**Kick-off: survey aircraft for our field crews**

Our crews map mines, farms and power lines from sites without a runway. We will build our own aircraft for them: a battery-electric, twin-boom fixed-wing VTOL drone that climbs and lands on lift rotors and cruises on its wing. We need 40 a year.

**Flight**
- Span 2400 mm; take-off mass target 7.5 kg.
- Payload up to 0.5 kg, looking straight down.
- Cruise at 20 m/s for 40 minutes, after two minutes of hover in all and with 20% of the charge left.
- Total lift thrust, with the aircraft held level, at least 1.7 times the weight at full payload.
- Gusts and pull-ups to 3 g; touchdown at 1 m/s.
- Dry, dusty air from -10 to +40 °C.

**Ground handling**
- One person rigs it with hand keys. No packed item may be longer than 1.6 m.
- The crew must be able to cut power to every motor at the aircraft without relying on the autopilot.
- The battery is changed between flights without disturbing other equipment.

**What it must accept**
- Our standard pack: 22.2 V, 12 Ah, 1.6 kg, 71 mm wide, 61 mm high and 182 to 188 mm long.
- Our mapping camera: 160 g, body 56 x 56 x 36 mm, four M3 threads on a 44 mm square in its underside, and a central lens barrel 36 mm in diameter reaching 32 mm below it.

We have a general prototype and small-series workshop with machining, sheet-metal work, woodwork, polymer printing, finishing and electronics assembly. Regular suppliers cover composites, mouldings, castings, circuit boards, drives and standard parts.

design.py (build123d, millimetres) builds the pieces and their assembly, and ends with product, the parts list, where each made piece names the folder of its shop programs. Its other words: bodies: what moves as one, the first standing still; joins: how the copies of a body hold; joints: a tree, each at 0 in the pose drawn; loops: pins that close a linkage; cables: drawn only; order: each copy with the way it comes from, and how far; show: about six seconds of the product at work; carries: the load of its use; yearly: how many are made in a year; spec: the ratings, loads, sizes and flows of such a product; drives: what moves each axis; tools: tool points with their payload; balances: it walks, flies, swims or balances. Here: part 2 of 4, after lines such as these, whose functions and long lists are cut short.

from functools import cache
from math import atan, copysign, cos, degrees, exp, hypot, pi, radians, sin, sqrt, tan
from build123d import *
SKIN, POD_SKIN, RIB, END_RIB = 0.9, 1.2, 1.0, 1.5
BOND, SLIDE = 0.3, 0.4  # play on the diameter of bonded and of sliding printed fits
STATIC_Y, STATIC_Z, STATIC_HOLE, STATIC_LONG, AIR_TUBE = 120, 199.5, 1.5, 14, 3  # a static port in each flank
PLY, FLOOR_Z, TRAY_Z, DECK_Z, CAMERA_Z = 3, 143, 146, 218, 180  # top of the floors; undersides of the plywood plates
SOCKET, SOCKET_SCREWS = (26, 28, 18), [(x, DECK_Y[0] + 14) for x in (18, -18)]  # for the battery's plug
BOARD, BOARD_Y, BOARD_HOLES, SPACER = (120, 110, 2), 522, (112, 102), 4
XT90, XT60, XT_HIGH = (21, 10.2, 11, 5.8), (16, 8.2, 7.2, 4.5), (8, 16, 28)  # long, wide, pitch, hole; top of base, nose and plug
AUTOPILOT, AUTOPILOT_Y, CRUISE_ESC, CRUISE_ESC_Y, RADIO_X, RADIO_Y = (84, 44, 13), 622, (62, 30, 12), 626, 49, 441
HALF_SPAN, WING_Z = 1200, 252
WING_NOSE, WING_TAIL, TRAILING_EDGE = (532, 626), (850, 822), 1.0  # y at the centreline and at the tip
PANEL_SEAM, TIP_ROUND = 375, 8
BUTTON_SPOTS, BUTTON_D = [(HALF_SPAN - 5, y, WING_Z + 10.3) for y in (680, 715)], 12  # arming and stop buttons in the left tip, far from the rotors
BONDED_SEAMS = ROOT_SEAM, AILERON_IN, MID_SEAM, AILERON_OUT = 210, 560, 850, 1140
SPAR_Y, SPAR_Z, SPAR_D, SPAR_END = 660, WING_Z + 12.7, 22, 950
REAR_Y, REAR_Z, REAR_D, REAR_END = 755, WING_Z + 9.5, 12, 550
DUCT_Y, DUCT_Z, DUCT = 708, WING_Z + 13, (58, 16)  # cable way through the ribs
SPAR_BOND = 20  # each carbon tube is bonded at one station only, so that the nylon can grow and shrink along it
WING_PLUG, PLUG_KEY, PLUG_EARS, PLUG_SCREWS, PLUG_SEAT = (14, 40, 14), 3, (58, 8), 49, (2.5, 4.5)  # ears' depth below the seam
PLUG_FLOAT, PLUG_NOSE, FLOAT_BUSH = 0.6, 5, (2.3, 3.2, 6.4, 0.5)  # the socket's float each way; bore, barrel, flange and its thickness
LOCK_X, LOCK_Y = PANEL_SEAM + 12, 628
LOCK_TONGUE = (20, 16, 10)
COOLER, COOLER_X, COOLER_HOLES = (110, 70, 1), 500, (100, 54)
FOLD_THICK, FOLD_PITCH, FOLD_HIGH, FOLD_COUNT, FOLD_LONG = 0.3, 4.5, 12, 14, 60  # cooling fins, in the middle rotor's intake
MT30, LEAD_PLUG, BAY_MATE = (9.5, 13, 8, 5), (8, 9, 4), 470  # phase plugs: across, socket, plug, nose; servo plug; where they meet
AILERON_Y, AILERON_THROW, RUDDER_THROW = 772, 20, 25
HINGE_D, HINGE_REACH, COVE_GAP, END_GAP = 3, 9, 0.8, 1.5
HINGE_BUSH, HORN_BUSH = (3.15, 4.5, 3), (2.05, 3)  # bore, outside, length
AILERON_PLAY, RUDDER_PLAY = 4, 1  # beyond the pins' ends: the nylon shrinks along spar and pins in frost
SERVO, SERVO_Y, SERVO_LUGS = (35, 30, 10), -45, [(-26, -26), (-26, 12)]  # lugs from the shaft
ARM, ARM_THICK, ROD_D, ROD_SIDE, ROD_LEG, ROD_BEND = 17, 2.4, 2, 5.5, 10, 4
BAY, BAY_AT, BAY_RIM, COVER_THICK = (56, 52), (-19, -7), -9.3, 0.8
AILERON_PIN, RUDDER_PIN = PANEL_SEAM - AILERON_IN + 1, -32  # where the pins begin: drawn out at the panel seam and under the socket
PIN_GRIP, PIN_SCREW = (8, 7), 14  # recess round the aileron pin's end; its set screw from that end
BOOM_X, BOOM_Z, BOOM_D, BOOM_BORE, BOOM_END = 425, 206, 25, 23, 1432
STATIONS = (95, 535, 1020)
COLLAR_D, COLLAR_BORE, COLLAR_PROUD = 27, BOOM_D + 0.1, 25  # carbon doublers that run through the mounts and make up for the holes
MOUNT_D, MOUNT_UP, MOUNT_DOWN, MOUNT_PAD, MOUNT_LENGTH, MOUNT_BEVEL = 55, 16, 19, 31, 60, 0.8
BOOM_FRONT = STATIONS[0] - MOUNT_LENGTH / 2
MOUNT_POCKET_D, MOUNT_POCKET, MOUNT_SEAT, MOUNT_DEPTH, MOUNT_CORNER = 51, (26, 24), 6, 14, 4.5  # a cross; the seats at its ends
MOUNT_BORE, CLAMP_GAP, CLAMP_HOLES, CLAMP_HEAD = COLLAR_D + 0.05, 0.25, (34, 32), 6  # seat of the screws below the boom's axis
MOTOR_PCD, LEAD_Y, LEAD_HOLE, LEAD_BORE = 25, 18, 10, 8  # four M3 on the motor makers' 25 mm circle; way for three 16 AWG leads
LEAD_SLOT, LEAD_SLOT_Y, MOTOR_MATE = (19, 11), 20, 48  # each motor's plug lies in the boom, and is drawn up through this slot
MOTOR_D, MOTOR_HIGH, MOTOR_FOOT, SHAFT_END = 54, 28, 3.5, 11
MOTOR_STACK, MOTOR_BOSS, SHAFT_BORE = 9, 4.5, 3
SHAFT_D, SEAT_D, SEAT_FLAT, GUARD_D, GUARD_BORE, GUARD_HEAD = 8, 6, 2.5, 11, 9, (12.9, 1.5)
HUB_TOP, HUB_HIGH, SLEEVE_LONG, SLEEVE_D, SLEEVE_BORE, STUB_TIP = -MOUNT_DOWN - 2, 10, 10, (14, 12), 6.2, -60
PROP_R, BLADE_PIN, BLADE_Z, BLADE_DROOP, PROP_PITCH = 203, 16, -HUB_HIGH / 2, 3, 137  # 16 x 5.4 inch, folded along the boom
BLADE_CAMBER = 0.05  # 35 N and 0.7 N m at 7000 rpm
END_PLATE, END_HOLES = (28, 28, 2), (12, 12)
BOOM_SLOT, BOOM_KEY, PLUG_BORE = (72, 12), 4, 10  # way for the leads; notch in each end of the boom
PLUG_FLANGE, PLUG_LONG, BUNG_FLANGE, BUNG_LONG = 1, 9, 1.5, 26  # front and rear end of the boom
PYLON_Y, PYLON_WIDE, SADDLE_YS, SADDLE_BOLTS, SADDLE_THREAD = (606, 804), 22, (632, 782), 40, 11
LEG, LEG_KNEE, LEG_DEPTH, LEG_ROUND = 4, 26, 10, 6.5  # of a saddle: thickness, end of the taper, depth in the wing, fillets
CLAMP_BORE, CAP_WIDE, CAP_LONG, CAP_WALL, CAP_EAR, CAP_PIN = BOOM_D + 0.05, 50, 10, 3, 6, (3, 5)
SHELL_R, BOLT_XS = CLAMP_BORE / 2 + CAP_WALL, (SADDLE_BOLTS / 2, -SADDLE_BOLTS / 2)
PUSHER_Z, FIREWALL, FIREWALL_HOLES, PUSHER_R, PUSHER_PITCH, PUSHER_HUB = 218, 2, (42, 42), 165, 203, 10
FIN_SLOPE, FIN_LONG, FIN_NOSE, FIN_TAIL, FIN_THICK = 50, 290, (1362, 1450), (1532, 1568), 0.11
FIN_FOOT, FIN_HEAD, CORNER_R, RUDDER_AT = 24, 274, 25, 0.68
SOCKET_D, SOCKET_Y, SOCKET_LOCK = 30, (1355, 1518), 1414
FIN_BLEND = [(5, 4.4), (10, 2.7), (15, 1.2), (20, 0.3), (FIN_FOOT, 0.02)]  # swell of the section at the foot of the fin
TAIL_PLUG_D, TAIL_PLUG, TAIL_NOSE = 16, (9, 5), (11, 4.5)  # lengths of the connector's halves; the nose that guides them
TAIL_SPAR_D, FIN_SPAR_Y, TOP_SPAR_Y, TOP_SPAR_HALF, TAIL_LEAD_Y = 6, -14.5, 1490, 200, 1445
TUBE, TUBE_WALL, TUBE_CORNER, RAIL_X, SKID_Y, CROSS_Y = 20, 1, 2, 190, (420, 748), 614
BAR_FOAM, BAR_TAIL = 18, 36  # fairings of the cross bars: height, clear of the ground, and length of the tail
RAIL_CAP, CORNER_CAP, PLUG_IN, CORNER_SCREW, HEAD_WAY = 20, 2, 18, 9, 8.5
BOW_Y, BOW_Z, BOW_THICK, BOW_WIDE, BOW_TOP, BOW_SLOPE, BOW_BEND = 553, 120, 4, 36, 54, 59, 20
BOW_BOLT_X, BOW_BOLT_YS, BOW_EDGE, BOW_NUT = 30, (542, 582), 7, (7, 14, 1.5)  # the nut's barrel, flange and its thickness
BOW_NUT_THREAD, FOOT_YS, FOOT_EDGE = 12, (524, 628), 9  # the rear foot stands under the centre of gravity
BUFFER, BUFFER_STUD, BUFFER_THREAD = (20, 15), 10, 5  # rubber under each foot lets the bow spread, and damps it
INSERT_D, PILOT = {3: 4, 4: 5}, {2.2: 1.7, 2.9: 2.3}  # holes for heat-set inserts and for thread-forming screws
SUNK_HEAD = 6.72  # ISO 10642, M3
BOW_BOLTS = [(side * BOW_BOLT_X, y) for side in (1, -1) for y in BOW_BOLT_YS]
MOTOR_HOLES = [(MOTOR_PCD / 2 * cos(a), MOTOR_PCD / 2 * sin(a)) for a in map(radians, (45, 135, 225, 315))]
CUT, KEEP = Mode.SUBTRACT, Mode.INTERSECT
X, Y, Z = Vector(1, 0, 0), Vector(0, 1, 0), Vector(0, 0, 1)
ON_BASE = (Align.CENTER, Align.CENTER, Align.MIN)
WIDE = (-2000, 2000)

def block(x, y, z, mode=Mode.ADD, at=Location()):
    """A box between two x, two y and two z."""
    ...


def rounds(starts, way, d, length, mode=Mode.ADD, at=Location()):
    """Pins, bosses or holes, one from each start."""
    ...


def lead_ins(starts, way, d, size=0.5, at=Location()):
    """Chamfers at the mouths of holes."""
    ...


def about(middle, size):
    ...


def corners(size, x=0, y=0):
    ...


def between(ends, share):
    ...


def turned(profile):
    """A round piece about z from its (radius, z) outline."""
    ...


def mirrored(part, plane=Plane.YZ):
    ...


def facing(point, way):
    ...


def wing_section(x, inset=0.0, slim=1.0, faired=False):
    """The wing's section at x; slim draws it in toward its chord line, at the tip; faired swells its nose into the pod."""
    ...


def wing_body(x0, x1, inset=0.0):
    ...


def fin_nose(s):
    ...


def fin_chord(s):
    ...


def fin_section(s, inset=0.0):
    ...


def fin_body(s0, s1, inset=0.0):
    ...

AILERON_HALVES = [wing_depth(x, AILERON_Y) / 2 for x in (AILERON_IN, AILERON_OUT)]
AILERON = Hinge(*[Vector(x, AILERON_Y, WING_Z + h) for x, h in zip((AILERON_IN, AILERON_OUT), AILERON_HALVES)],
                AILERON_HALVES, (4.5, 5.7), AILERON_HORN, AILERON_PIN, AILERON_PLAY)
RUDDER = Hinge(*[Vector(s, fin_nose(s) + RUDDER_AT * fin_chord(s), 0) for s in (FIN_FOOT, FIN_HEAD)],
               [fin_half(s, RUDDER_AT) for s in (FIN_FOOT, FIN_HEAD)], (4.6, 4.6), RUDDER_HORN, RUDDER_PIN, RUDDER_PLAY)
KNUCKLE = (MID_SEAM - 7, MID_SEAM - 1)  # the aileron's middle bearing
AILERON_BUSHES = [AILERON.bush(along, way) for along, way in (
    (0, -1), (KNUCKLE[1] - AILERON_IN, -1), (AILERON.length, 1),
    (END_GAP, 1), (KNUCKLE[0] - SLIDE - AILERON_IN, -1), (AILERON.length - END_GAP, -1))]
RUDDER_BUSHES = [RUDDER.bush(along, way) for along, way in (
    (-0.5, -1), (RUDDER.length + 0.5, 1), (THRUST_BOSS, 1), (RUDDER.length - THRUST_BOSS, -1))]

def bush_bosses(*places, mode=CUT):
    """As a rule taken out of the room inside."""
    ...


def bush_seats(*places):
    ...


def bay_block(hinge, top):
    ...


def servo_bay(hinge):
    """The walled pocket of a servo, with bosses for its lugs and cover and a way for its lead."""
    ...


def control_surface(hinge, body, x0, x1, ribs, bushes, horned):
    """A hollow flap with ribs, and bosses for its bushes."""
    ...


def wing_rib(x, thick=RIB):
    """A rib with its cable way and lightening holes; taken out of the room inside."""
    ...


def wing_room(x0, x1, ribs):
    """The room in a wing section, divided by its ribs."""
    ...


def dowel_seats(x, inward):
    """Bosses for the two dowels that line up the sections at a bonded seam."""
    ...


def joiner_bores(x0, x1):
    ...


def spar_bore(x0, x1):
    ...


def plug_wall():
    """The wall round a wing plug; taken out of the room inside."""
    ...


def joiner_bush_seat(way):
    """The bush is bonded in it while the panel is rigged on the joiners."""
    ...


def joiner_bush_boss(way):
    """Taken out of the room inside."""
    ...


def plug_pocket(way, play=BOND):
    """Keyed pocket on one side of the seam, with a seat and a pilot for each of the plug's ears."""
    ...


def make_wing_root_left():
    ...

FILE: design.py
@cache
def make_inner_panel_left():
    with BuildPart() as room:
        add(wing_room(ROOT_SEAM, PANEL_SEAM, [290]))
        plug_wall()
        joiner_bush_boss(-1)
        block((PANEL_SEAM - 4, PANEL_SEAM + 2), about(LOCK_Y, LOCK_TONGUE[1] + 6), WIDE, CUT)
    with BuildPart() as wing:
        add(wing_body(ROOT_SEAM, PANEL_SEAM))
        add(room.part, mode=CUT)
        plug_pocket(-1, 2 * PLUG_FLOAT + BOND)
        joiner_bush_seat(-1)
        joiner_bores(ROOT_SEAM, PANEL_SEAM)
        dowel_seats(ROOT_SEAM, X)
        with BuildSketch(Plane.XZ.offset(-LOCK_Y)):  # tongue for the panel's lock screw
            with Locations((PANEL_SEAM, WING_Z + 4)):
                long, _, high = LOCK_TONGUE
                Polygon((-1, 0), (long - 1, 0), (long, 1), (long, high - 1), (long - 1, high), (-1, high), align=None)
        extrude(amount=LOCK_TONGUE[1] / 2, both=True)
        rounds([(LOCK_X, LOCK_Y, WING_Z + 4)], Z, INSERT_D[4], 10, CUT)
    return wing.part


PIN_CLAMP = (AILERON.place * Pos(AILERON_PIN + PIN_SCREW, 0, 0)).position


@cache
def make_boom_panel_left():
    legs = [(BOOM_X + x, y) for y in SADDLE_YS for x in BOLT_XS]
    cooler_screws = [(x, y, WING_Z) for x, y in corners(COOLER_HOLES, COOLER_X, DUCT_Y)]
    with BuildPart() as room:
        add(wing_room(PANEL_SEAM, AILERON_IN, []))
        block(about(BOOM_X, 2), (0, DUCT_Y - DUCT[0] / 2 - 4), WIDE, CUT)  # hard points, tied to spar and sleeve
        block(about(BOOM_X, 2), (DUCT_Y + DUCT[0] / 2 + 4, 900), WIDE, CUT)
        for x, y in legs:
            block(about(x, LEG + 4), about(y, CAP_LONG + 4), (WING_Z, WING_Z + LEG_DEPTH + 2), CUT)
        rounds([(PANEL_SEAM, SPAR_Y, SPAR_Z)], X, SPAR_D + 3, SPAR_BOND, CUT)  # the spar is bonded here, and slides in all other ribs
        for y in SADDLE_YS:
            block(about(BOOM_X, SADDLE_BOLTS), about(y, 2), WIDE, CUT)
        rounds([(PANEL_SEAM, REAR_Y, REAR_Z)], X, REAR_D + 2.4, AILERON_IN - PANEL_SEAM, CUT)
        rounds(cooler_screws, Z, 6, 8, CUT)
        plug_wall()
        joiner_bush_boss(1)
        block((PANEL_SEAM - 2, PANEL_SEAM + LOCK_TONGUE[0] + 2), about(LOCK_Y, LOCK_TONGUE[1] + 4), (WING_Z, WING_Z + LOCK_TONGUE[2] + 6), CUT)
        rounds([(AILERON_PIN, 0, 0)], X, HINGE_D + 2.4, -AILERON_PIN, CUT, AILERON.place)  # guides the pin
        rounds([(AILERON_PIN, 0, 0)], X, PIN_GRIP[0] + 2.4, PIN_GRIP[1], CUT, AILERON.place)
        rounds([(PIN_CLAMP.X, PIN_CLAMP.Y, WING_Z)], Z, 8, 30, CUT)
        bush_bosses(AILERON_BUSHES[0])
    with BuildPart() as wing:
        add(wing_body(PANEL_SEAM, AILERON_IN))
        add(room.part, mode=CUT)
        plug_pocket(1)
        spar_bore(PANEL_SEAM, AILERON_IN)
        rounds([(PANEL_SEAM, REAR_Y, REAR_Z)], X, REAR_D + SLIDE, AILERON_IN - PANEL_SEAM, CUT)
        joiner_bush_seat(1)
        block((PANEL_SEAM, PANEL_SEAM + LOCK_TONGUE[0] + 0.5), about(LOCK_Y, LOCK_TONGUE[1] + SLIDE),
              (WING_Z + 4, WING_Z + 4 + LOCK_TONGUE[2] + SLIDE), CUT)
        rounds([(LOCK_X, LOCK_Y, WING_Z - 1)], Z, 4.5, 6, CUT)
        for x, y in legs:
            block(about(x, LEG + BOND), about(y, CAP_LONG + BOND), (WING_Z - 1, WING_Z + LEG_DEPTH), CUT)
        rounds(cooler_screws, Z, PILOT[2.2], 8, CUT)
        with BuildSketch(Plane.XY.offset(WING_Z - 1)):  # ways for the motor leads, and for the speed controllers and their plugs
            with Locations((BOOM_X, DUCT_Y)):
                RectangleRounded(PYLON_WIDE - 4, DUCT[0] + 2, 4)
            with Locations((COOLER_X, DUCT_Y)):
                RectangleRounded(COOLER_HOLES[0] - 10, COOLER[1] - 8, 2)
        extrude(amount=3, mode=CUT)
        AILERON.bore()
        bush_seats(AILERON_BUSHES[0])
        rounds([(AILERON_PIN - 2, 0, 0)], X, PIN_GRIP[0], PIN_GRIP[1] + 1, CUT, AILERON.place)
        rounds([PIN_CLAMP], -Z, INSERT_D[3], 20, CUT)
        dowel_seats(AILERON_IN, -X)
    return wing.part


@cache
def make_mid_panel_left():
    with BuildPart() as room:
        add(wing_room(AILERON_IN, MID_SEAM, [630, 695, 757]))
        add(AILERON.zone(COVE_GAP + SKIN, cove=True), mode=CUT)
        add(bay_block(AILERON, 7), mode=CUT)
    with BuildPart() as wing:
        add(wing_body(AILERON_IN, MID_SEAM))
        add(AILERON.zone(COVE_GAP, cove=True), mode=CUT)
        add(room.part, mode=CUT)
        servo_bay(AILERON)
        along = [x - AILERON_IN for x in KNUCKLE]
        block(along, (-AILERON_HALVES[0] - COVE_GAP, 0), (-2.5, 2.5), at=AILERON.place)
        rounds([(along[0], 0, 0)], X, 7, along[1] - along[0], at=AILERON.place)
        AILERON.bore()
        bush_seats(AILERON_BUSHES[1])
        spar_bore(AILERON_IN, MID_SEAM)
        dowel_seats(AILERON_IN, X)
        dowel_seats(MID_SEAM, -X)
    return wing.part


@cache
def make_outer_panel_left():
    with BuildPart() as room:
        add(wing_room(MID_SEAM, AILERON_OUT, [SPAR_END - 8, 1040]))
        with BuildSketch(Plane.XZ.offset(-SPAR_Y - 14)):  # web that carries on from the spar
            with Locations((between((SPAR_END - 8, AILERON_OUT), 0.5), SPAR_Z)):
                Rectangle(AILERON_OUT - SPAR_END + 8, 40)
                with GridLocations(50, 0, 4, 1):
                    SlotOverall(24, 11, mode=CUT)
        extrude(amount=RIB / 2, both=True, mode=CUT)
        add(AILERON.zone(COVE_GAP + SKIN, cove=True), mode=CUT)
    with BuildPart() as wing:
        add(wing_body(MID_SEAM, AILERON_OUT))
        add(AILERON.zone(COVE_GAP, cove=True), mode=CUT)
        add(room.part, mode=CUT)
        spar_bore(MID_SEAM, SPAR_END)
        dowel_seats(MID_SEAM, X)
        dowel_seats(AILERON_OUT, -X)
    return wing.part


BUTTONS = [facing(spot, X) for spot in BUTTON_SPOTS]  # their seats; z points outward


@cache
def make_wing_tip_left(buttons=BUTTONS):
    shoulder = HALF_SPAN - TIP_ROUND
    with BuildPart() as room:
        add(Solid.make_loft([wing_section(shoulder + x, slim=slim) for x, slim in ((0, 0.8), (5.5, 0.5))], ruled=True).moved(Pos(0, 0, 1)))
        block(WIDE, (WING_NOSE[1] + 10, AILERON_Y), WIDE, KEEP)  # pocket in the round end
        add(wing_body(AILERON_OUT - 1, shoulder + 1, SKIN))
        add(wing_rib(AILERON_OUT, 2 * END_RIB), mode=CUT)
        rounds([(AILERON.length - 2, 0, 0)], X, 8, HINGE_REACH + AILERON_PLAY + 4, CUT, AILERON.place)
        for button in buttons:
            rounds([(0, 0, -4)], Z, BUTTON_D + 17, 12, CUT, button)
    with BuildPart() as tip:
        add(wing_body(AILERON_OUT, shoulder))
        add(Solid.make_loft([wing_section(shoulder + TIP_ROUND * sin(a), slim=cos(a)) for a in map(radians, (0, 20, 40, 60, 75))]))
        add(room.part, mode=CUT)
        AILERON.bore()
        bush_seats(AILERON_BUSHES[2])
        for button in buttons:  # a recess for the finger, and the tapped hole that the button is screwed into
            rounds([(0, 0, 0)], Z, BUTTON_D + 14, 9, CUT, button)
            rounds([(0, 0, 0)], -Z, BUTTON_D, 5, CUT, button)
        dowel_seats(AILERON_OUT, X)
    return tip.part


@cache
def make_aileron_inner_left():
    with BuildPart() as flap:
        add(control_surface(AILERON, wing_body, AILERON_IN + END_GAP, MID_SEAM, [640, 720, KNUCKLE[0] - 1], AILERON_BUSHES[3:5], horned=True))
        block((KNUCKLE[0] - SLIDE, MID_SEAM), (AILERON_Y - 12, AILERON_Y + 4.5), WIDE, CUT)
        rounds([(MID_SEAM - 0.5, AILERON_Y + 22, WING_Z + 5.5)], X, 4, 6)
    return flap.part


@cache
def make_aileron_outer_left():
    with BuildPart() as flap:
        add(control_surface(AILERON, wing_body, MID_SEAM, AILERON_OUT - END_GAP, [945, 1040], AILERON_BUSHES[5:], horned=False))
        rounds([(MID_SEAM - 1, AILERON_Y + 22, WING_Z + 5.5)], X, 4 + BOND, 6, CUT)
    return flap.part


def make_wing_root_right():
    return mirrored(make_wing_root_left())


def make_inner_panel_right():
    return mirrored(make_inner_panel_left())


def make_boom_panel_right():
    return mirrored(make_boom_panel_left())


def make_mid_panel_right():
    return mirrored(make_mid_panel_left())


def make_outer_panel_right():
    return mirrored(make_outer_panel_left())


def make_wing_tip_right():
    return mirrored(make_wing_tip_left(()))


def make_aileron_inner_right():
    return mirrored(make_aileron_inner_left())


def make_aileron_outer_right():
    return mirrored(make_aileron_outer_left())


def make_cooling_plate():
    with BuildPart() as plate:
        with BuildSketch():
            RectangleRounded(*COOLER[:2], 5)
            with Locations(*corners(COOLER_HOLES)):
                Circle(1.2, mode=CUT)
        extrude(amount=COOLER[2])
    return plate.part


def make_cooling_fins():
    """A folded strip, bonded under the cooling plate by its crests with a thermal epoxy; its channels run fore and aft."""
    with BuildPart() as fins:
        with BuildSketch(Plane.XZ):
            with Locations(*[(k * FOLD_PITCH, FOLD_HIGH / 2) for k in range(FOLD_COUNT)]):
                Rectangle(FOLD_THICK, FOLD_HIGH)
            with Locations(*[((k + 0.5) * FOLD_PITCH, FOLD_THICK / 2 if k % 2 else FOLD_HIGH - FOLD_THICK / 2) for k in range(FOLD_COUNT - 1)]):
                Rectangle(FOLD_PITCH, FOLD_THICK)
        extrude(amount=FOLD_LONG, dir=Y)
    return fins.part


# ---------------------------------------------------------------- tail

FIN = Pos(-BOOM_X, 0, BOOM_Z) * Rot(0, -FIN_SLOPE, 0)  # the right fin's frame
FIN_DOWN = Vector(-sin(radians(FIN_SLOPE)), 0, -cos(radians(FIN_SLOPE)))
CORNER = (FIN * Pos(FIN_LONG, 0, -CORNER_R)).position
TOP_Z = CORNER.Z + CORNER_R
FIN_SPAR = (-15, RUDDER.length + 10)  # its ends along the hinge


def fin_spar_bore():
    rounds([(FIN_SPAR[0], FIN_SPAR_Y, 0)], X, TAIL_SPAR_D + BOND, FIN_SPAR[1] - FIN_SPAR[0], CUT, RUDDER.place)


def fin_peg(s, female):
    """Clocks the fin against its socket and against the top."""
    start = RUDDER.place * Pos((s - FIN_FOOT) * RUDDER.length / (FIN_HEAD - FIN_FOOT), 0, 0)
    reach = 0.5 * fin_chord(s)
    along = -reach * (RUDDER.place.x_axis.direction.Y / RUDDER.place.x_axis.direction.X)
    rounds([(along - 1, -reach, 0)], X, 4 + BOND * female, 7 if female else 6, CUT if female else Mode.ADD, start)


TAIL_MATE = BOOM_END + BUNG_FLANGE  # where the halves of a tail connector meet


def boom_end(y, way, x=0, z=0):
    """A place on a boom's axis whose z points forward (way -1) or aft, and whose y points up."""
    return Plane((x, y, z), x_dir=-X * way, z_dir=Y * way).location


def keyed_round(d, play=0.0):
    """A circle with a flat on top."""
    with BuildSketch() as keyed:
        Circle((d + play) / 2)
        with Locations((0, 0.4 * d + play / 2)):
            Rectangle(2 * d, d, align=(Align.CENTER, Align.MIN), mode=CUT)
    return keyed.sketch


@cache
def make_tail_socket_right():
    """Its bore lies high by half its play, so that the lock screw draws the boom down on the bore's floor."""
    (front, end), floor = SOCKET_Y, TAIL_MATE + TAIL_PLUG[1] + END_RIB
    lock, heel = Vector(0, SOCKET_LOCK, 0), fin_nose(FIN_FOOT) + 0.8 * fin_chord(FIN_FOOT)
    mouth, mate = Vector(0, front, 0) - FIN_DOWN * SLIDE / 2, FIN.inverse() * boom_end(TAIL_MATE, 1, -BOOM_X, BOOM_Z)
    with BuildPart() as stub:
        add(Solid.make_loft([fin_section(s, -swell) for s, swell in FIN_BLEND]))
        block(WIDE, (0, heel), WIDE, KEEP)
    with BuildPart() as room:
        with BuildSketch():
            Polygon((0, floor), (13.3, floor), (13.3, end - 58), (10, end - 22), (0, end - 6), align=None)
        revolve(axis=Axis.Y)
        rounds([(FIN_SPAR[0] - 1.5, FIN_SPAR_Y, 0)], X, TAIL_SPAR_D + 3, 20, CUT, RUDDER.place)
        rounds([(RUDDER_PIN - 10, 0, 0)], X, 9, 10 - RUDDER_PIN, CUT, RUDDER.place)
        block((SOCKET_D / 2 + 0.5, FIN_FOOT - END_RIB), (fin_nose(FIN_FOOT) + 42, TAIL_LEAD_Y + 12), (-6, 6))
    with BuildPart() as socket:
        with BuildSketch():
            with BuildLine():
                Polyline((0, end), (0, front), (SOCKET_D / 2 - 0.5, front), (SOCKET_D / 2, front + 0.5), (SOCKET_D / 2, end - 60))
                Spline((SOCKET_D / 2, end - 60), (11.5, end - 20), (0, end), tangents=((0, 1), (-1, 0)))
            make_face()
        revolve(axis=Axis.Y)
        add(stub.part)
        rounds([lock], FIN_DOWN, 11, SOCKET_D / 2 + 4)
        add(room.part, mode=CUT)
        rounds([mouth], Y, BOOM_D + SLIDE, TAIL_MATE - front, CUT)
        lead_ins([mouth], Y, BOOM_D + SLIDE)
        extrude(keyed_round(TAIL_PLUG_D, BOND).moved(mate), amount=TAIL_PLUG[1], mode=CUT)
        rounds([(0, TAIL_MATE, 0)], Y, 9, floor - TAIL_MATE, CUT)
        rounds([lock], FIN_DOWN, 4.5, SOCKET_D, CUT)
        rounds([(0, TAIL_LEAD_Y, 0)], X, 8, FIN_FOOT, CUT)
        fin_spar_bore()
        RUDDER.bore()
        bush_seats(RUDDER_BUSHES[0])
        rounds([(RUDDER_PIN, 0, 0)], -X, INSERT_D[4], 12, CUT, RUDDER.place)
        fin_peg(FIN_FOOT, female=False)
    return socket.part


@cache
def make_fin_right():
    with BuildPart() as room:
        add(fin_body(FIN_FOOT + END_RIB, FIN_HEAD - END_RIB, SKIN))
        add(RUDDER.zone(COVE_GAP + SKIN, cove=True), mode=CUT)
        add(bay_block(RUDDER, 15), mode=CUT)
        for s in (150, 212):
            block(about(s, RIB), WIDE, WIDE, CUT)
    with BuildPart() as fin:
        add(fin_body(FIN_FOOT, FIN_HEAD))
        add(RUDDER.zone(COVE_GAP, cove=True), mode=CUT)
        add(room.part, mode=CUT)
        servo_bay(RUDDER)
        fin_spar_bore()
        rounds([(FIN_FOOT - 1, TAIL_LEAD_Y, 0)], X, 8, 6, CUT)
        rounds([(100, -38, 0)], X, 7, RUDDER.length - 90, CUT, RUDDER.place)  # powder escape
        fin_peg(FIN_FOOT, female=True)
        fin_peg(FIN_HEAD, female=False)
    return fin.part


@cache
def make_ruddervator_right():
    with BuildPart() as flap:
        add(control_surface(RUDDER, fin_body, FIN_FOOT + END_GAP, FIN_HEAD - END_GAP, [145, 210], RUDDER_BUSHES[2:], horned=True))
        bush_bosses(*RUDDER_BUSHES[2:], mode=Mode.ADD)  # they stand proud, and take the thrust
        RUDDER.bore()
        bush_seats(*RUDDER_BUSHES[2:])
    return flap.part


def arch(inset):
    """The bend at the head of the fin and the flat top, to the centreline."""
    axis = Axis(CORNER, Y)
    section = Face(fin_section(FIN_LONG, inset)).moved(FIN)
    return [Solid.revolve(section, FIN_SLOPE, axis), Solid.extrude(section.rotate(axis, FIN_SLOPE), X * (-CORNER.X - END_RIB * bool(inset)))]


@cache
def make_tail_top_right():
    with BuildPart() as hollow:
        add(fin_body(FIN_HEAD + END_RIB, FIN_LONG, SKIN))
        for y, wide in ((0, 7), (FIN_SPAR_Y, 9), (-0.5 * fin_chord(FIN_HEAD), 8)):  # hinge, spar and peg
            block((RUDDER.length - 20, RUDDER.length + 30), about(y, wide), WIDE, CUT, RUDDER.place)
    with BuildPart() as head:
        add(fin_body(FIN_HEAD, FIN_LONG))
        add(hollow.part, mode=CUT)
        fin_spar_bore()
        RUDDER.bore()
        bush_seats(RUDDER_BUSHES[1])
        fin_peg(FIN_HEAD, female=True)
    with BuildPart() as room:
        add(arch(SKIN))
        for x in (-TOP_SPAR_HALF + 8, -100):
            block(about(x, RIB), WIDE, WIDE, CUT)
    with BuildPart() as top:
        add(head.part.moved(FIN))
        add(arch(0))
        add(room.part, mode=CUT)
        rounds([(0, TOP_SPAR_Y, TOP_Z)], -X, TAIL_SPAR_D + BOND, TOP_SPAR_HALF + 1, CUT)
        rounds([(0, TOP_SPAR_Y + 22, TOP_Z)], -X, 7, TOP_SPAR_HALF, CUT)  # powder escape
        rounds([(0, TOP_SPAR_Y + 48, TOP_Z)], -X, HINGE_D + BOND, 9, CUT)  # clocking pin
    return top.part


def make_tail_socket_left():
    return mirrored(make_tail_socket_right())


def make_fin_left():
    return mirrored(make_fin_right())


def make_ruddervator_left():
    return mirrored(make_ruddervator_right())


def make_tail_top_left():
    return mirrored(make_tail_top_right())


# ---------------------------------------------------------------- booms and lift stations; a station's origin lies on the boom's axis

def mount_pocket():
    with BuildSketch() as pocket:
        Circle(MOUNT_POCKET_D / 2)
        Rectangle(MOUNT_D, MOUNT_POCKET[1], mode=KEEP)
        Rectangle(MOUNT_POCKET[0], MOUNT_LENGTH - 2 * MOUNT_SEAT)
        fillet([v for v in pocket.vertices() if abs(v.Y) > 1], MOUNT_CORNER)
    return pocket.sketch


def mount_blank(z0, z1):
    """Either half of a mount: a drum with a pad fore and aft, a groove for the boom, and a pocket that is open below."""
    with BuildPart() as half:
        with BuildSketch(Plane.XY.offset(z0)) as outline:
            Circle(MOUNT_D / 2)
            RectangleRounded(MOUNT_PAD, MOUNT_LENGTH, 1.5)
            fillet([v for v in outline.vertices() if abs(hypot(v.X, v.Y) - MOUNT_D / 2) < 0.01 and abs(v.Y) > 1], MOUNT_CORNER)
        extrude(amount=z1 - z0)
        extrude(mount_pocket(), amount=MOUNT_DEPTH if z1 > 0 else z0, mode=CUT)
        rounds([(0, -MOUNT_LENGTH, 0)], Y, MOUNT_BORE, 2 * MOUNT_LENGTH, CUT)
    return half.part


def make_mount_top():
    with BuildPart() as half:
        add(mount_blank(CLAMP_GAP, MOUNT_UP))
        chamfer(half.faces().sort_by(Axis.Z)[-1].edges(), MOUNT_BEVEL)
        rounds([(0, 0, 0)], Z, GUARD_HEAD[0] + 0.1, MOUNT_UP, CUT)
        rounds([(0, LEAD_Y, 0)], Z, LEAD_HOLE, MOUNT_UP, CUT)
        rounds([(x, y, 0) for x, y in MOTOR_HOLES], Z, 3.4, MOUNT_UP, CUT)
        rounds([(x, y, 0) for x, y in corners(CLAMP_HOLES)], Z, 3, MOUNT_UP, CUT)  # M3
    return half.part


def make_mount_bottom():
    with BuildPart() as half:
        add(mount_blank(-MOUNT_DOWN, -CLAMP_GAP))
        rounds([(x, y, 0) for x, y in corners(CLAMP_HOLES)], -Z, 3.4, MOUNT_DOWN, CUT)
        rounds([(x, y, -CLAMP_HEAD) for x, y in corners(CLAMP_HOLES)], -Z, 6.2, MOUNT_DOWN, CUT)
    return half.part


GUARD_LONG = COLLAR_D + GUARD_HEAD[1]


def make_shaft_guard():
    """Bonded through collar and boom, down to its head: pins the collar, keeps the leads off the shaft, and keeps the mount from turning."""
    r, head, bore = GUARD_D / 2, GUARD_HEAD[0] / 2, GUARD_BORE / 2
    return turned([(bore, 0), (r - 0.3, 0), (r, 0.3), (r, COLLAR_D), (head, COLLAR_D), (head, GUARD_LONG), (bore, GUARD_LONG)])


def end_plug(flange_d, flange, long):
    """Enters a boom along z up to its flange; its key lies in the boom's notch."""
    r = (BOOM_BORE - BOND) / 2
    with BuildPart() as plug:
        add(turned([(0, 0), (flange_d / 2, 0), (flange_d / 2, flange), (r, flange), (r, long - 0.8), (r - 0.8, long), (0, long)]))
        block(about(0, BOOM_KEY - BOND), (0, BOOM_D / 2 - 0.4), (0, flange + BOOM_KEY - BOND))
    return plug.part


def make_boom_plug():
    with BuildPart() as plug:
        add(end_plug(COLLAR_D, PLUG_FLANGE, PLUG_LONG))
        rounds([(0, 0, 0)], Z, PLUG_BORE, PLUG_LONG, CUT)
        rounds([(x, y, 0) for x, y in corners(END_HOLES)], Z, PILOT[2.2], PLUG_LONG, CUT)
    return plug.part


def make_boom_bung():
    """Carries the tail connector, and the insert by which the lock screw draws the boom into its socket."""
    with BuildPart() as bung:
        add(end_plug(BOOM_D - SLIDE, BUNG_FLANGE, BUNG_LONG))
        extrude(keyed_round(TAIL_PLUG_D, BOND), amount=TAIL_PLUG[0], mode=CUT)
        rounds([(0, 4, TAIL_PLUG[0])], Z, PLUG_BORE, BUNG_LONG, CUT)
        rounds([(0, -2, TAIL_MATE - SOCKET_LOCK)], -Y, INSERT_D[4], BOOM_D, CUT)
    return bung.part


def make_end_plate():
    with BuildPart() as plate:
        with BuildSketch():
            RectangleRounded(*END_PLATE[:2], 4)
            with Locations(*corners(END_HOLES)):
                Circle(1.2, mode=CUT)
        extrude(amount=END_PLATE[2])
    return plate.part


def make_hub_sleeve():
    """Lies between the propeller's hub and its lock nut."""
    big, small, bore = SLEEVE_D[0] / 2, SLEEVE_D[1] / 2, SLEEVE_BORE / 2
    return turned([(bore, 0), (big, 0), (small, SLEEVE_LONG - 0.5), (small - 0.5, SLEEVE_LONG), (bore, SLEEVE_LONG)])


def make_pylon():
    """Bonded under the wing: fairs the leads, and is clear of boom and saddles. Its origin lies on the boom's axis."""
    foot, high, long = CAP_EAR + 1, WING_Z - BOOM_Z, PYLON_Y[1] - PYLON_Y[0]
    with BuildPart() as pylon:
        with BuildSketch(Plane.XY.offset(foot)):
            with Locations((0, between(PYLON_Y, 0.5))):
                SlotOverall(long, PYLON_WIDE, rotation=90)
                SlotOverall(long - 2 * RIB, PYLON_WIDE - 2 * RIB, rotation=90, mode=CUT)
            with Locations(*[(0, y) for y in SADDLE_YS]):
                Rectangle(PYLON_WIDE, END_RIB)
        extrude(amount=high - foot)
        rounds([(0, PYLON_Y[0] - 1, 0)], Y, BOOM_D + 2 * SLIDE, long + 2, CUT)
        for y in SADDLE_YS:
            block(WIDE, about(y, CAP_LONG + 2 * SLIDE), (0, SHELL_R + SLIDE), CUT)
    return pylon.part


def half_shell():
    """Half of a clamp round the boom, with its two ears, on the side of -y."""
    with BuildSketch() as shell:
        Circle(SHELL_R)
        Rectangle(CAP_WIDE, 2 * CAP_EAR)
        Circle(CLAMP_BORE / 2, mode=CUT)
        with Locations((0, -CLAMP_GAP)):
            Rectangle(60, 30, align=(Align.CENTER, Align.MIN), mode=CUT)
    return shell.sketch


def make_saddle():
    """Lies in x and y, with the boom along z. It lies over the boom, and its two legs are bonded in the wing."""
    (inner, outer), tip = about(SADDLE_BOLTS / 2, LEG), BOOM_Z - WING_Z - LEG_DEPTH
    with BuildPart() as saddle:
        with BuildSketch() as outline:
            Polygon((SHELL_R - 2.5, -CLAMP_GAP), (inner, -LEG_KNEE), (inner, tip), (outer, tip), (outer, -LEG_KNEE),
                    (CAP_WIDE / 2, -CAP_EAR), (CAP_WIDE / 2, -CLAMP_GAP), align=None)
            mirror(about=Plane.YZ)
            add(half_shell())
            fillet([v for v in outline.vertices() if abs(v.Y + LEG_KNEE) < 0.01], LEG_ROUND)
            fillet([v for v in outline.vertices() if abs(hypot(v.X, v.Y) - SHELL_R) < 0.01], LEG_ROUND)
        extrude(amount=CAP_LONG / 2, both=True)
        rounds([(x, 0, 0) for x in BOLT_XS], -Y, 4, SADDLE_THREAD, CUT)  # M4
        rounds([(x, 0, 0) for x in BOLT_XS], -Y, 3.3, SADDLE_THREAD + 2, CUT)
        rounds([(0, 0, 0)], -Y, CAP_PIN[0], 20, CUT)
    return saddle.part


def make_saddle_cap():
    """Lies in x and y, with the boom along z."""
    with BuildPart() as cap:
        with BuildSketch() as outline:
            add(half_shell())
            fillet([v for v in outline.vertices() if abs(v.Y + CAP_EAR) < 0.01 and abs(v.X) < SHELL_R], CAP_WALL)
        extrude(amount=CAP_LONG / 2, both=True)
        rounds([(x, 0, 0) for x in BOLT_XS], -Y, 4.5, 20, CUT)
    return cap.part


# ---------------------------------------------------------------- skid

RAIL_Y, FRONT_Y = (SKID_Y[0] + CORNER_CAP, SKID_Y[1] - RAIL_CAP), SKID_Y[0] + TUBE / 2
CROSS_HALF = RAIL_X - TUBE / 2
PLUG = TUBE - 2 * TUBE_WALL - SLIDE

def square_tube(length):
    """Along y from 0, lying on z = 0."""
    with BuildPart() as tube:
        with BuildSketch(Plane.XZ):
            with Locations((0, TUBE / 2)):
                RectangleRounded(TUBE, TUBE, TUBE_CORNER)
                RectangleRounded(TUBE - 2 * TUBE_WALL, TUBE - 2 * TUBE_WALL, TUBE_CORNER - TUBE_WALL, mode=CUT)
        extrude(amount=-length)
    return tube.part


@cache
def make_skid_rail_left():
    with BuildPart() as rail:
        add(square_tube(RAIL_Y[1] - RAIL_Y[0]))
        rounds([(TUBE, FRONT_Y - RAIL_Y[0], TUBE / 2)], -X, 4.5, 2 * TUBE, CUT)
        rounds([(0, y - RAIL_Y[0], TUBE) for y in FOOT_YS], -Z, 6, 2, CUT)  # for M4 rivet nuts
        rounds([(0, CROSS_Y - RAIL_Y[0], TUBE / 2)], -X, 4.5, TUBE, CUT)
        rounds([(0, CROSS_Y - RAIL_Y[0], TUBE / 2)], X, HEAD_WAY, TUBE, CUT)  # the screw's head bears on the inner wall
    return rail.part


def make_skid_rail_right():
    return mirrored(make_skid_rail_left())


def make_cross_bar():
    with BuildPart() as bar:
        add(square_tube(2 * CROSS_HALF))
        rounds([(0, y, TUBE) for y in (CORNER_SCREW, 2 * CROSS_HALF - CORNER_SCREW)], -Z, 3.2, 2, CUT)
    return bar.part


def tube_plug(pilot=True):
    """A plug along y from 0 that enters a skid tube, with a lead-in; hollow if it has no pilot hole."""
    with BuildPart() as plug:
        with Locations((0, 0, TUBE / 2)):
            Box(PLUG, PLUG_IN, PLUG, align=(Align.CENTER, Align.MIN, Align.CENTER))
        fillet(plug.edges().filter_by(Axis.Y), TUBE_CORNER)
        chamfer(plug.faces().sort_by(Axis.Y)[-1].edges(), 1)
        if pilot:
            rounds([(0, CORNER_SCREW, TUBE)], -Z, PILOT[2.9], 12, CUT)
        else:
            rounds([(0, PLUG_IN, TUBE / 2)], -Y, 14, PLUG_IN, CUT)
    return plug.part


def make_skid_corner():
    """Closes a rail's front end, and keeps the cross bar's screw from crushing it."""
    with BuildPart() as corner:
        with BuildSketch(Plane.XZ):
            with Locations((0, TUBE / 2)):
                RectangleRounded(TUBE, TUBE, TUBE_CORNER)
        extrude(amount=CORNER_CAP)
        fillet(corner.faces().sort_by(Axis.Y)[0].edges(), 1.5)
        add(tube_plug(pilot=False))
        block(about(0, 15), (0, FRONT_Y - RAIL_Y[0] + 4.5), about(TUBE / 2, 9))
        rounds([(TUBE, FRONT_Y - RAIL_Y[0], TUBE / 2)], -X, 4.5, 2 * TUBE, CUT)
    return corner.part


def make_cross_plug():
    with BuildPart() as plug:
        add(tube_plug())
        rounds([(0, 0, TUBE / 2)], Y, INSERT_D[4], 7.5, CUT)
    return plug.part


def make_bar_nose():
    """Half-round foam along x, bonded to the front of a cross bar."""
    with BuildPart() as nose:
        rounds([(2 - CROSS_HALF, 0, TUBE / 2)], X, BAR_FOAM, 2 * CROSS_HALF - 4)
        block(WIDE, (-TUBE, 0), WIDE, KEEP)
    return nose.part


def make_bar_tail():
    """Foam wedge along x, bonded to the back of a cross bar."""
    low, high = about(TUBE / 2, BAR_FOAM)
    with BuildPart() as tail:
        with BuildSketch(Plane.YZ.offset(2 - CROSS_HALF)):
            Polygon((0, low), (BAR_TAIL, TUBE / 2 - 1), (BAR_TAIL, TUBE / 2 + 1), (0, high), align=None)
        extrude(amount=2 * CROSS_HALF - 4)
    return tail.part


def make_rail_cap():
    with BuildPart() as cap:
        block(about(0, TUBE + 3), (-RAIL_CAP, 0), (0, TUBE + 3))
        fillet(cap.edges(), 2.5)
        add(tube_plug(pilot=False))
        rounds([(0, 1, TUBE / 2)], -Y, 14, 4, CUT)
        block(about(0, TUBE - 2), (2 - RAIL_CAP, -2), (2.5, TUBE + 0.5), CUT)  # hollow
    return cap.part


BUFFER_Z = TUBE + 0.8  # on the rivet nuts' rims
FOOT_Z = BUFFER_Z + BUFFER[1]
BOW_KNEE = BOW_TOP + (BOW_Z - BOW_THICK - FOOT_Z) / tan(radians(BOW_SLOPE))
BOW_SHIFT = BOW_THICK * tan(radians(BOW_SLOPE / 2))


def foot_plan():
    """The left foot seen from above: its outline from the knee outward, and its window."""
    (front, rear), near, far = (y - BOW_Y for y in FOOT_YS), BOW_KNEE + 14, RAIL_X + TUBE / 2 - 1
    outline = [(near, -BOW_WIDE / 2), (RAIL_X - 12, front - FOOT_EDGE), (far, front - FOOT_EDGE),
               (far, rear + FOOT_EDGE), (RAIL_X - 8, rear + FOOT_EDGE), (near, BOW_WIDE / 2)]
    return outline, [(near + 24, -12), (RAIL_X - 10, front + 3), (RAIL_X + 1, front + 10), (RAIL_X + 1, rear - 14), (near + 24, -4)]


def heel_plan():
    """The plate under the belly seen from above: the heel that reaches back to the rear bolts, and its window."""
    half, (front, rear) = BOW_BOLT_X + BOW_EDGE, (y - BOW_Y for y in BOW_BOLT_YS)
    with BuildSketch() as heel:
        with Locations((0, between((front, rear), 0.5))):
            RectangleRounded(2 * half, rear - front + 2 * BOW_EDGE, BOW_EDGE)
    with BuildSketch() as window:
        with Locations((0, rear - 9)):
            SlotOverall(2 * (BOW_BOLT_X - BOW_EDGE), 18)
    return heel.sketch, window.sketch


def make_gear_bow():
    """One bent spring plate: bolted under the belly, two struts, and a flared foot on two rubber buffers over each rail."""
    outline, window = foot_plan()
    upper = [(BOW_TOP, BOW_Z), (BOW_KNEE, FOOT_Z + BOW_THICK), (outline[0][0], FOOT_Z + BOW_THICK)]
    lower = [(outline[0][0], FOOT_Z), (BOW_KNEE - BOW_SHIFT, FOOT_Z), (BOW_TOP - BOW_SHIFT, BOW_Z - BOW_THICK)]
    with BuildPart() as bow:
        with BuildSketch(Plane.XZ) as section:
            Polygon((0, BOW_Z), *upper, *lower, (0, BOW_Z - BOW_THICK), align=None)
            for points, radius in (((upper[0], lower[1]), BOW_BEND + BOW_THICK), ((upper[1], lower[2]), BOW_BEND)):
                fillet([v for v in section.vertices() if any(hypot(v.X - x, v.Y - z) < 0.01 for x, z in points)], radius)
        extrude(amount=BOW_WIDE / 2, both=True)
        with BuildSketch(Plane.XY.offset(FOOT_Z)):
            Polygon(*outline, align=None)
            Polygon(*window, align=None, mode=CUT)
            with Locations(*[(RAIL_X, y - BOW_Y) for y in FOOT_YS]):
                Circle(2.25, mode=CUT)
        extrude(amount=BOW_THICK, dir=Z)
        mirror(about=Plane.YZ)
        for sketch, mode in zip(heel_plan(), (Mode.ADD, CUT)):
            extrude(sketch.moved(Pos(0, 0, BOW_Z)), amount=-BOW_THICK, mode=mode)
        rounds([(x, y - BOW_Y, BOW_Z) for x, y in BOW_BOLTS], -Z, 4.5, BOW_THICK, CUT)
    return bow.part


BOW_NUT_LONG = FLOOR_Z - BOW_Z + BOW_NUT[2]


def make_bow_nut():
    """Reaches through the keel from inside: the bow is screwed against its end, metal on metal, and its flange holds the pod."""
    barrel, flange, neck = BOW_NUT[0] / 2, BOW_NUT[1] / 2, FLOOR_Z - BOW_Z
    return turned([(2, 0), (barrel - 0.3, 0), (barrel, 0.3), (barrel, neck), (flange, neck), (flange, BOW_NUT_LONG), (1.65, BOW_NUT_LONG),
                   (1.65, BOW_NUT_THREAD), (2, BOW_NUT_THREAD)])


# ---------------------------------------------------------------- standard parts

def make_screw(d, length, head_d, head_high, dome=False):
    """Head above z = 0, with its key socket."""
    with BuildPart() as screw:
        Cylinder(head_d / 2, head_high, align=ON_BASE)
        chamfer(screw.edges().sort_by(Axis.Z)[-1], 0.65 * head_high if dome else 0.3)
        rounds([(0, 0, 0)], -Z, d, length)
        with BuildSketch(Plane.XY.offset(head_high)):
            RegularPolygon(0.38 * d, 6)
        extrude(amount=-0.6 * head_high, mode=CUT)
    return screw.part


def make_button_screw(d, length):  # ISO 7380
    return make_screw(d, length, *{3: (5.7, 1.65), 4: (7.6, 2.2)}[d], dome=True)


def make_cap_screw(d, length):  # ISO 4762
    return make_screw(d, length, 1.5 * d + 1, d)


def make_sunk_screw(length):  # ISO 10642, M3
    with BuildPart() as screw:
        add(turned([(0, 0), (SUNK_HEAD / 2, 0), (1.5, 1.5 - SUNK_HEAD / 2), (1.5, -length), (0, -length)]))
        with BuildSketch():
            RegularPolygon(1.15, 6)
        extrude(amount=-1.1, mode=CUT)
    return screw.part


def make_set_screw(d, length):  # ISO 4026
    with BuildPart() as screw:
        rounds([(0, 0, 0)], -Z, d, length)
        with BuildSketch():
            RegularPolygon(0.29 * d, 6)
        extrude(amount=-0.6 * d, mode=CUT)
    return screw.part


def make_tapping_screw(d, length):
    return make_screw(d, length, *{2.2: (4.2, 1.8), 2.9: (5.5, 2.4)}[d])


def make_ring(bore, d, high, z=0.0):
    return turned([(bore / 2, z), (d / 2, z), (d / 2, z + high), (bore / 2, z + high)])


def make_bush(bore, d, long, lead):
    """With a lead-in at each end of its bore."""
    r = bore / 2
    return turned([(r + lead, 0), (d / 2, 0), (d / 2, long), (r + lead, long), (r, long - lead), (r, lead)])


FLOAT_BARREL = PLUG_SEAT[1] - PLUG_SEAT[0] + 0.2


def make_float_bush():
    """Stands on z = 0. The screw clamps it, and the socket's ear stays free under its flange."""
    (bore, barrel, flange), top = (d / 2 for d in FLOAT_BUSH[:3]), FLOAT_BARREL + FLOAT_BUSH[3]
    return turned([(bore, 0), (barrel, 0), (barrel, FLOAT_BARREL), (flange, FLOAT_BARREL), (flange, top), (bore, top)])


def make_buffer():
    """Rubber bonded between two steel discs, with an M4 stud below and an M4 thread above."""
    r, high = BUFFER[0] / 2, BUFFER[1]
    return turned([(0, -BUFFER_STUD), (2, -BUFFER_STUD), (2, 0), (r, 0), (r, high), (2, high), (2, high - BUFFER_THREAD), (0, high - BUFFER_THREAD)])


def make_rod(d, length):
    return turned([(0, 0), (d / 2, 0), (d / 2, length), (0, length)])


def make_lock_nut(d, flats, hexagon, high):  # ISO 10511; a plain nut if high is hexagon
    with BuildPart() as nut:
        with BuildSketch():
            RegularPolygon(flats / 2, 6, major_radius=False)
        extrude(amount=hexagon)
        Cylinder(0.47 * flats, high, align=ON_BASE)
        Cylinder(d / 2, high, align=ON_BASE, mode=CUT)
    return nut.part


def make_thumb_screw():  # DIN 464, M4 x 10
    return turned([(0, -10), (2, -10), (2, 0), (4, 0), (4, 6), (8, 6), (8, 9.5), (0, 9.5)])


def make_rivet_nut():
    return turned([(2, 0.8), (4.5, 0.8), (4.5, 0), (3, 0), (3, -9), (2, -9)])


# ---------------------------------------------------------------- bought units

def make_boom():
    """Carbon tube along y, cut, drilled and slotted by its supplier."""
    with BuildPart() as boom:
        rounds([(0, BOOM_FRONT, 0)], Y, BOOM_D, BOOM_END - BOOM_FRONT)
        rounds([(0, BOOM_FRONT, 0)], Y, BOOM_BORE, BOOM_END - BOOM_FRONT, CUT)
        rounds([(0, y, -BOOM_D) for y in STATIONS], Z, GUARD_D + 0.1, 2 * BOOM_D, CUT)
        rounds([(0, SADDLE_YS[0], 0)], Z, CAP_PIN[0] + 0.05, BOOM_D, CUT)
        rounds([(0, SOCKET_LOCK, 0)], -Z, 4.5, BOOM_D, CUT)
        for y in (BOOM_FRONT, BOOM_END):
            block(about(0, BOOM_KEY), about(y, 2 * BOOM_KEY), (0, BOOM_D), CUT)
        with BuildSketch():
            with Locations((0, DUCT_Y)):
                SlotOverall(*BOOM_SLOT, rotation=90)
            with Locations(*[(0, y + copysign(LEAD_SLOT_Y, DUCT_Y - y)) for y in STATIONS]):
                SlotOverall(*LEAD_SLOT, rotation=90)
        extrude(amount=BOOM_D, mode=CUT)
    return boom.part


def make_boom_collar(ahead):
    """Carbon tube that stands ahead of its mount by so much, drilled like the boom."""
    front, long = -MOUNT_LENGTH / 2 - ahead, ahead + MOUNT_LENGTH + COLLAR_PROUD
    with BuildPart() as collar:
        rounds([(0, front, 0)], Y, COLLAR_D, long)
        rounds([(0, front, 0)], Y, COLLAR_BORE, long, CUT)
        rounds([(0, 0, -COLLAR_D)], Z, GUARD_D + 0.1, 2 * COLLAR_D, CUT)
        with BuildSketch():
            with Locations((0, LEAD_SLOT_Y)):
                SlotOverall(*LEAD_SLOT, rotation=90)
        extrude(amount=COLLAR_D, mode=CUT)
    return collar.part


def make_slot_grommet():
    with BuildPart() as grommet:
        with BuildSketch():
            SlotOverall(BOOM_SLOT[0] - 0.1, BOOM_SLOT[1] - 0.1, rotation=90)
            SlotOverall(BOOM_SLOT[0] - 2, BOOM_SLOT[1] - 2, rotation=90, mode=CUT)
        extrude(amount=4.5)
    return grommet.part


def make_boom_connector():
    """From its mating face along z; the keyed mouth takes the other half's nose before the pins meet."""
    d, long = TAIL_NOSE
    with BuildPart() as socket:
        extrude(keyed_round(TAIL_PLUG_D), amount=TAIL_PLUG[0])
        extrude(keyed_round(d, BOND), amount=long + 0.3, mode=CUT)
        chamfer(socket.faces().sort_by(Axis.Z)[0].inner_wires()[0].edges(), 0.8)
        rounds([(x, 0, long) for x in (-2.54, 0, 2.54)], Z, 1.4, 3.5, CUT)
    return socket.part


def make_tail_connector():
    with BuildPart() as plug:
        extrude(keyed_round(TAIL_PLUG_D), amount=TAIL_PLUG[1])
        extrude(keyed_round(TAIL_NOSE[0]), amount=-TAIL_NOSE[1])
        chamfer(plug.faces().sort_by(Axis.Z)[0].edges(), 0.8)
        rounds([(x, 0, -TAIL_NOSE[1]) for x in (-2.54, 0, 2.54)], Z, 1.4, 3.5, CUT)
    return plug.part


def phase_contacts(z, way):
    with Locations((0, 0, z)), PolarLocations(1.8, 3, -90):
        Cylinder(0.9, 4, align=(Align.CENTER, Align.CENTER, Align.MIN if way > 0 else Align.MAX), mode=CUT)


def make_phase_socket():
    """MT30, the live half; from its mating face along z."""
    d, long, _, nose = MT30
    with BuildPart() as socket:
        extrude(keyed_round(d), amount=long)
        extrude(keyed_round(d - 2, 0.1), amount=nose + 0.2, mode=CUT)
        phase_contacts(nose, 1)
    return socket.part


def make_phase_plug():
    """MT30; its nose points along z."""
    d, _, long, nose = MT30
    with BuildPart() as plug:
        extrude(keyed_round(d), amount=-long)
        extrude(keyed_round(d - 2), amount=nose)
        chamfer(plug.faces().sort_by(Axis.Z)[-1].edges(), 0.4)
        phase_contacts(nose, -1)
    return plug.part


def keyed_oblong(wide, long, key):
    """Two corners at one end are cut off."""
    with BuildSketch() as outline:
        shell = Rectangle(wide, long)
        chamfer(shell.vertices().group_by(Axis.Y)[-1], key)
    return outline.sketch


def make_lead_socket():
    """For a servo lead; from its mating face along z."""
    wide, long, high = LEAD_PLUG
    with BuildPart() as socket:
        extrude(keyed_oblong(wide, high, 0.6), amount=long)
        extrude(keyed_oblong(wide - 1.3, high - 1.3, 0.6), amount=4.2, mode=CUT)
    return socket.part


def make_lead_plug():
    wide, long, high = LEAD_PLUG
    with BuildPart() as plug:
        extrude(keyed_oblong(wide, high, 0.6), amount=-long)
        extrude(keyed_oblong(wide - 1.4, high - 1.4, 0.6), amount=4)
    return plug.part


def make_feed_socket(long, wide, pitch, hole):
    """XT90 or XT60 with sunk contacts; stands on the board at z = 0, and its keyed end is the minus."""
    base, nose, _ = XT_HIGH
    with BuildPart() as socket:
        extrude(keyed_oblong(wide, long, 2.5), amount=base)
        extrude(keyed_oblong(wide - 2, long - 2, 2), amount=nose)
        chamfer(socket.faces().sort_by(Axis.Z)[-1].edges(), 0.4)
        rounds([(0, y, 0) for y in about(0, pitch)], -Z, hole - 0.2, BOARD[2] + 1)
        rounds([(0, y, nose) for y in about(0, pitch)], -Z, hole - 1.2, nose - base, CUT)
    return socket.part


def make_feed_plug(long, wide, pitch, hole):
    """As it sits on its socket, with the cover over its solder cups."""
    base, nose, top = XT_HIGH
    with BuildPart() as plug:
        extrude(keyed_oblong(wide, long, 2.5).moved(Pos(0, 0, base)), amount=top - base)
        extrude(keyed_oblong(wide - 1.9, long - 1.9, 2), amount=nose + 0.2, mode=CUT)
        rounds([(0, y, nose + 1) for y in about(0, pitch)], -Z, hole - 1.2, nose - base)
    return plug.part


def make_motor_base(d):
    """Aluminium foot with four M3 and a notch for the leads, and the tube that holds the two bearings."""
    with BuildPart() as base:
        add(turned([(7, 0), (d / 2 - 4, 0), (d / 2 - 4, 2), (9.5, 2), (9.5, 22), (8, 22), (8, 17), (7, 17), (7, 6), (8, 6), (8, 1), (7, 1)]))
        rounds([(x, y, 0) for x, y in MOTOR_HOLES], Z, 6.4, MOTOR_BOSS)
        rounds([(x, y, 0) for x, y in MOTOR_HOLES], Z, 3, MOTOR_BOSS, CUT)
        block(about(0, LEAD_BORE + 1), (10.5, d), (0, MOTOR_BOSS), CUT)
    return base.part


def make_motor_winding(d, high, stack):
    """Twelve wound teeth on their yoke."""
    tip = d / 2 - 4.4
    with BuildPart() as winding:
        with BuildSketch(Plane.XY.offset(high - 5)):
            Circle(tip)
            Circle(9.5, mode=CUT)
            with PolarLocations((tip + 12) / 2 + 0.5, 12):
                Rectangle(tip - 11, 1.6, mode=CUT)
        extrude(amount=-stack)
    return winding.part


def make_motor_bell(d, high, stack):
    """Aluminium cup with a spoked top; in it, level with the stator, a steel ring with fourteen magnets."""
    r, ring = d / 2, (high - 5 - stack, high - 5)
    with BuildPart() as bell:
        add(turned([(r - 0.8, MOTOR_FOOT), (r, MOTOR_FOOT), (r, high - 1), (r - 1, high), (8, high), (8, high + 1.5), (SEAT_D / 2, high + 1.5),
                    (SEAT_D / 2, high - 4), (6, high - 4), (8, high - 1.5), (r - 0.8, high - 1.5),
                    (r - 0.8, ring[1]), (r - 2, ring[1]), (r - 2, ring[0]), (r - 0.8, ring[0])]))
        with BuildSketch(Plane.XY.offset(ring[0])):
            with PolarLocations(r - 2.9, 14):
                Rectangle(2.2, 0.14 * d)
        extrude(amount=stack)
        with BuildSketch(Plane.XY.offset(high)):
            with PolarLocations(0.56 * r, 6):
                SlotOverall(0.4 * r, 0.27 * r, rotation=90)
            with PolarLocations(0.84 * r, 12, 15):
                Circle(1.3)
        extrude(amount=-2, mode=CUT)
    return bell.part


def make_motor_shaft(high, above, lower=((SHAFT_D / 2, 0), (0, 0))):
    """8 in the bearings, 6 at the seats, with an M6 end; its origin lies under the motor's foot."""
    return turned([(0, high + above), (SEAT_D / 2 - 0.5, high + above), (SEAT_D / 2, high + above - 0.5),
                   (SEAT_D / 2, high - 4), (SHAFT_D / 2, high - 4), *lower])


def make_lift_shaft():
    """Hollow; runs on through the boom. The propeller's hub bears on its shoulder and is driven by a flat."""
    step, tip, r = HUB_TOP - MOUNT_UP, STUB_TIP - MOUNT_UP, SEAT_D / 2
    with BuildPart() as shaft:
        add(make_motor_shaft(MOTOR_HIGH, SHAFT_END, [(SHAFT_D / 2, step), (r, step), (r, tip + 0.8), (r - 0.8, tip), (0, tip)]))
        block(WIDE, (SEAT_FLAT, SEAT_D), (tip - 1, step), CUT)
        rounds([(0, 0, tip)], Z, SHAFT_BORE, MOTOR_HIGH + SHAFT_END - tip, CUT)
    return shaft.part


def make_lift_hub():
    """Yoke of a folding propeller, hanging from z = 0, with a pin for each blade."""
    with BuildPart() as hub:
        for z in (0, BLADE_Z - 2.5):
            with BuildSketch(Plane.XY.offset(z)):
                SlotOverall(2 * BLADE_PIN + 11, 11)
                Circle(8)
            extrude(amount=-2.5)
        rounds([(0, 0, 0)], -Z, 16, HUB_HIGH)
        rounds([(x, 0, 0) for x in (BLADE_PIN, -BLADE_PIN)], -Z, 3, HUB_HIGH)
        rounds([(0, 0, 0)], -Z, SEAT_D + 0.05, HUB_HIGH, CUT)
        block((-2, 2), (SEAT_FLAT + 0.03, SEAT_D / 2 + 0.3), (-HUB_HIGH, 0))
    return hub.part


def blade(sections, root, pitch, droop, hand, camber=0.0):
    """A twisted blade along x from (radius, chord, thickness) rows; hand 1 turns anticlockwise and pulls toward +z."""
    outline = [(-0.5, 0.02), (-0.2, 0.36), (0.2, 0.5), (0.43, 0.28), (0.5, -0.1), (0.42, -0.42), (0.15, -0.5), (-0.2, -0.38), (-0.5, -0.2)]
    wires = []
    for k, (r, chord, thick) in enumerate(sections):
        twist = min(degrees(atan(pitch / (2 * pi * r))), 10 * k)
        place = Pos(r - root, 0, -max(r - sections[1][0], 0) * sin(radians(droop))) * Rot(hand * twist, 0, 0)
        rise = camber * chord * (k > 1)
        points = [(place * Pos(0, hand * u * chord, v * thick + rise * (0.5 - 4 * u * u))).position for u, v in outline]
        wires.append(Wire([Edge.make_spline(points, parameters=[0, 3, 6, 8, 9, 10, 12, 15, 18]), Edge.make_line(points[-1], points[0])]))
    return Solid.make_loft(wires)


@cache
def make_lift_blade(hand):
    rows = [(19, 9, 3.6), (31, 13, 3.6), (52, 28, 3.2), (82, 38, 2.6), (120, 36, 2.1), (158, 28, 1.6), (187, 19, 1.3), (PROP_R, 8, 1)]
    with BuildPart() as piece:
        Cylinder(6.5, 4.8)
        add(blade(rows, BLADE_PIN, PROP_PITCH, BLADE_DROOP, hand, BLADE_CAMBER))
        Cylinder(1.55, 6, mode=CUT)
    return piece.part


def make_pusher_propeller():
    """13 x 8 inch; turns anticlockwise seen from its nut, and pushes toward the motor."""
    rows = [(5, 13, 6.5), (18, 15, 6), (38, 21, 5), (65, 27, 3.6), (100, 26, 2.6), (132, 20, 2), (154, 13, 1.4), (PUSHER_R, 5, 1)]
    with BuildPart() as propeller:
        Cylinder(10, PUSHER_HUB, align=ON_BASE)
        with Locations((0, 0, PUSHER_HUB / 2)), PolarLocations(0, 2):
            add(blade(rows, 0, PUSHER_PITCH, 0, -1), rotation=(180, 0, 0))
        Cylinder(SEAT_D / 2 + 0.025, PUSHER_HUB, align=ON_BASE, mode=CUT)
    return propeller.part


def make_servo_case():
    """Thin wing servo; its shaft lies on the x axis."""
    with BuildPart() as case:
        block((-3 - SERVO[0], -3), about(BAY_AT[1], SERVO[1]), about(0, SERVO[2]))
        fillet(case.edges().filter_by(Axis.X), 1)
        with BuildSketch(Plane.XY.offset(-1)):
            with Locations((SERVO_LUGS[0][0], BAY_AT[1])):
                SlotOverall(SERVO_LUGS[1][1] - SERVO_LUGS[0][1] + 6, 7, rotation=90)
        extrude(amount=2)
        rounds([(x, y, -2) for x, y in SERVO_LUGS], Z, 2.4, 4, CUT)
        rounds([(-3, 0, 0)], -X, 5.05, 4, CUT)
    return case.part


def make_servo_arm():
    with BuildPart() as arm:
        with BuildSketch(Plane.YZ):
            Circle(4)
            with Locations((0, -ARM / 2)):
                SlotCenterToCenter(ARM, 5, rotation=90)
            with Locations((0, -ARM)):
                Circle(HORN_BUSH[0] / 2, mode=CUT)
        extrude(amount=ARM_THICK / 2, both=True)
        rounds([(0, 0, 0)], -X, 5, 6.9)
    return arm.part


def make_case(long, wide, high, radius=2):
    """An electronic unit in its housing, standing on z = 0."""
    with BuildPart() as case:
        with BuildSketch():
            RectangleRounded(long, wide, radius)
        extrude(amount=high)
        chamfer(case.faces().sort_by(Axis.Z)[-1].edges(), 1)
    return case.part


def make_pad(long, wide, high):
    with BuildPart() as pad:
        Box(long, wide, high, align=ON_BASE)
    return pad.part


def make_autopilot():
    with BuildPart() as unit:
        add(make_case(*AUTOPILOT, 4))
        with Locations(*[(x, y, AUTOPILOT[2]) for x in (-30, -15, 0, 15, 30) for y in (-14, -2)]):  # keyed sockets
            Box(10, 5, 8, mode=CUT)
        block((-24, 24), (10, 18), (7, AUTOPILOT[2]), CUT)  # servo rail
    return unit.part


def make_battery_socket():
    """Stands on z = 0 with its keyed mouth at y = 0, and two ears for screws."""
    wide, long, high = SOCKET
    with BuildPart() as socket:
        block(about(0, wide), (0, long), (0, high))
        with BuildSketch():
            with Locations((0, long / 2)):
                SlotOverall(2 * SOCKET_SCREWS[0][0] + 8, 10)
        extrude(amount=2.5)
        rounds([(x, long / 2, 0) for x, _ in SOCKET_SCREWS], Z, 3.4, 2.5, CUT)
        for x, d in ((6, 9.5), (-6, 8.5)):
            rounds([(x, 0, high - 7)], Y, d, 14, CUT)
    return socket.part


def make_hose_tee():
    """Hangs from z = 0, with an arm to each side and its stem forward."""
    with BuildPart() as tee:
        block(about(0, 6), about(0, 6), (-6, 0))
        for heading in (X, -X, -Y):
            rounds([(0, 0, -3)], heading, AIR_TUBE, 9)
        for heading in (X, -X, -Y):
            rounds([(0, 0, -3)], heading, AIR_TUBE - 1.2, 9, CUT)
    return tee.part


def make_aerial(wide, long):
    """A film dipole on the front of a web; it hangs from z = 0."""
    with BuildPart() as aerial:
        block(about(0, wide), (-0.5, 0), (-long, 0))
    return aerial.part
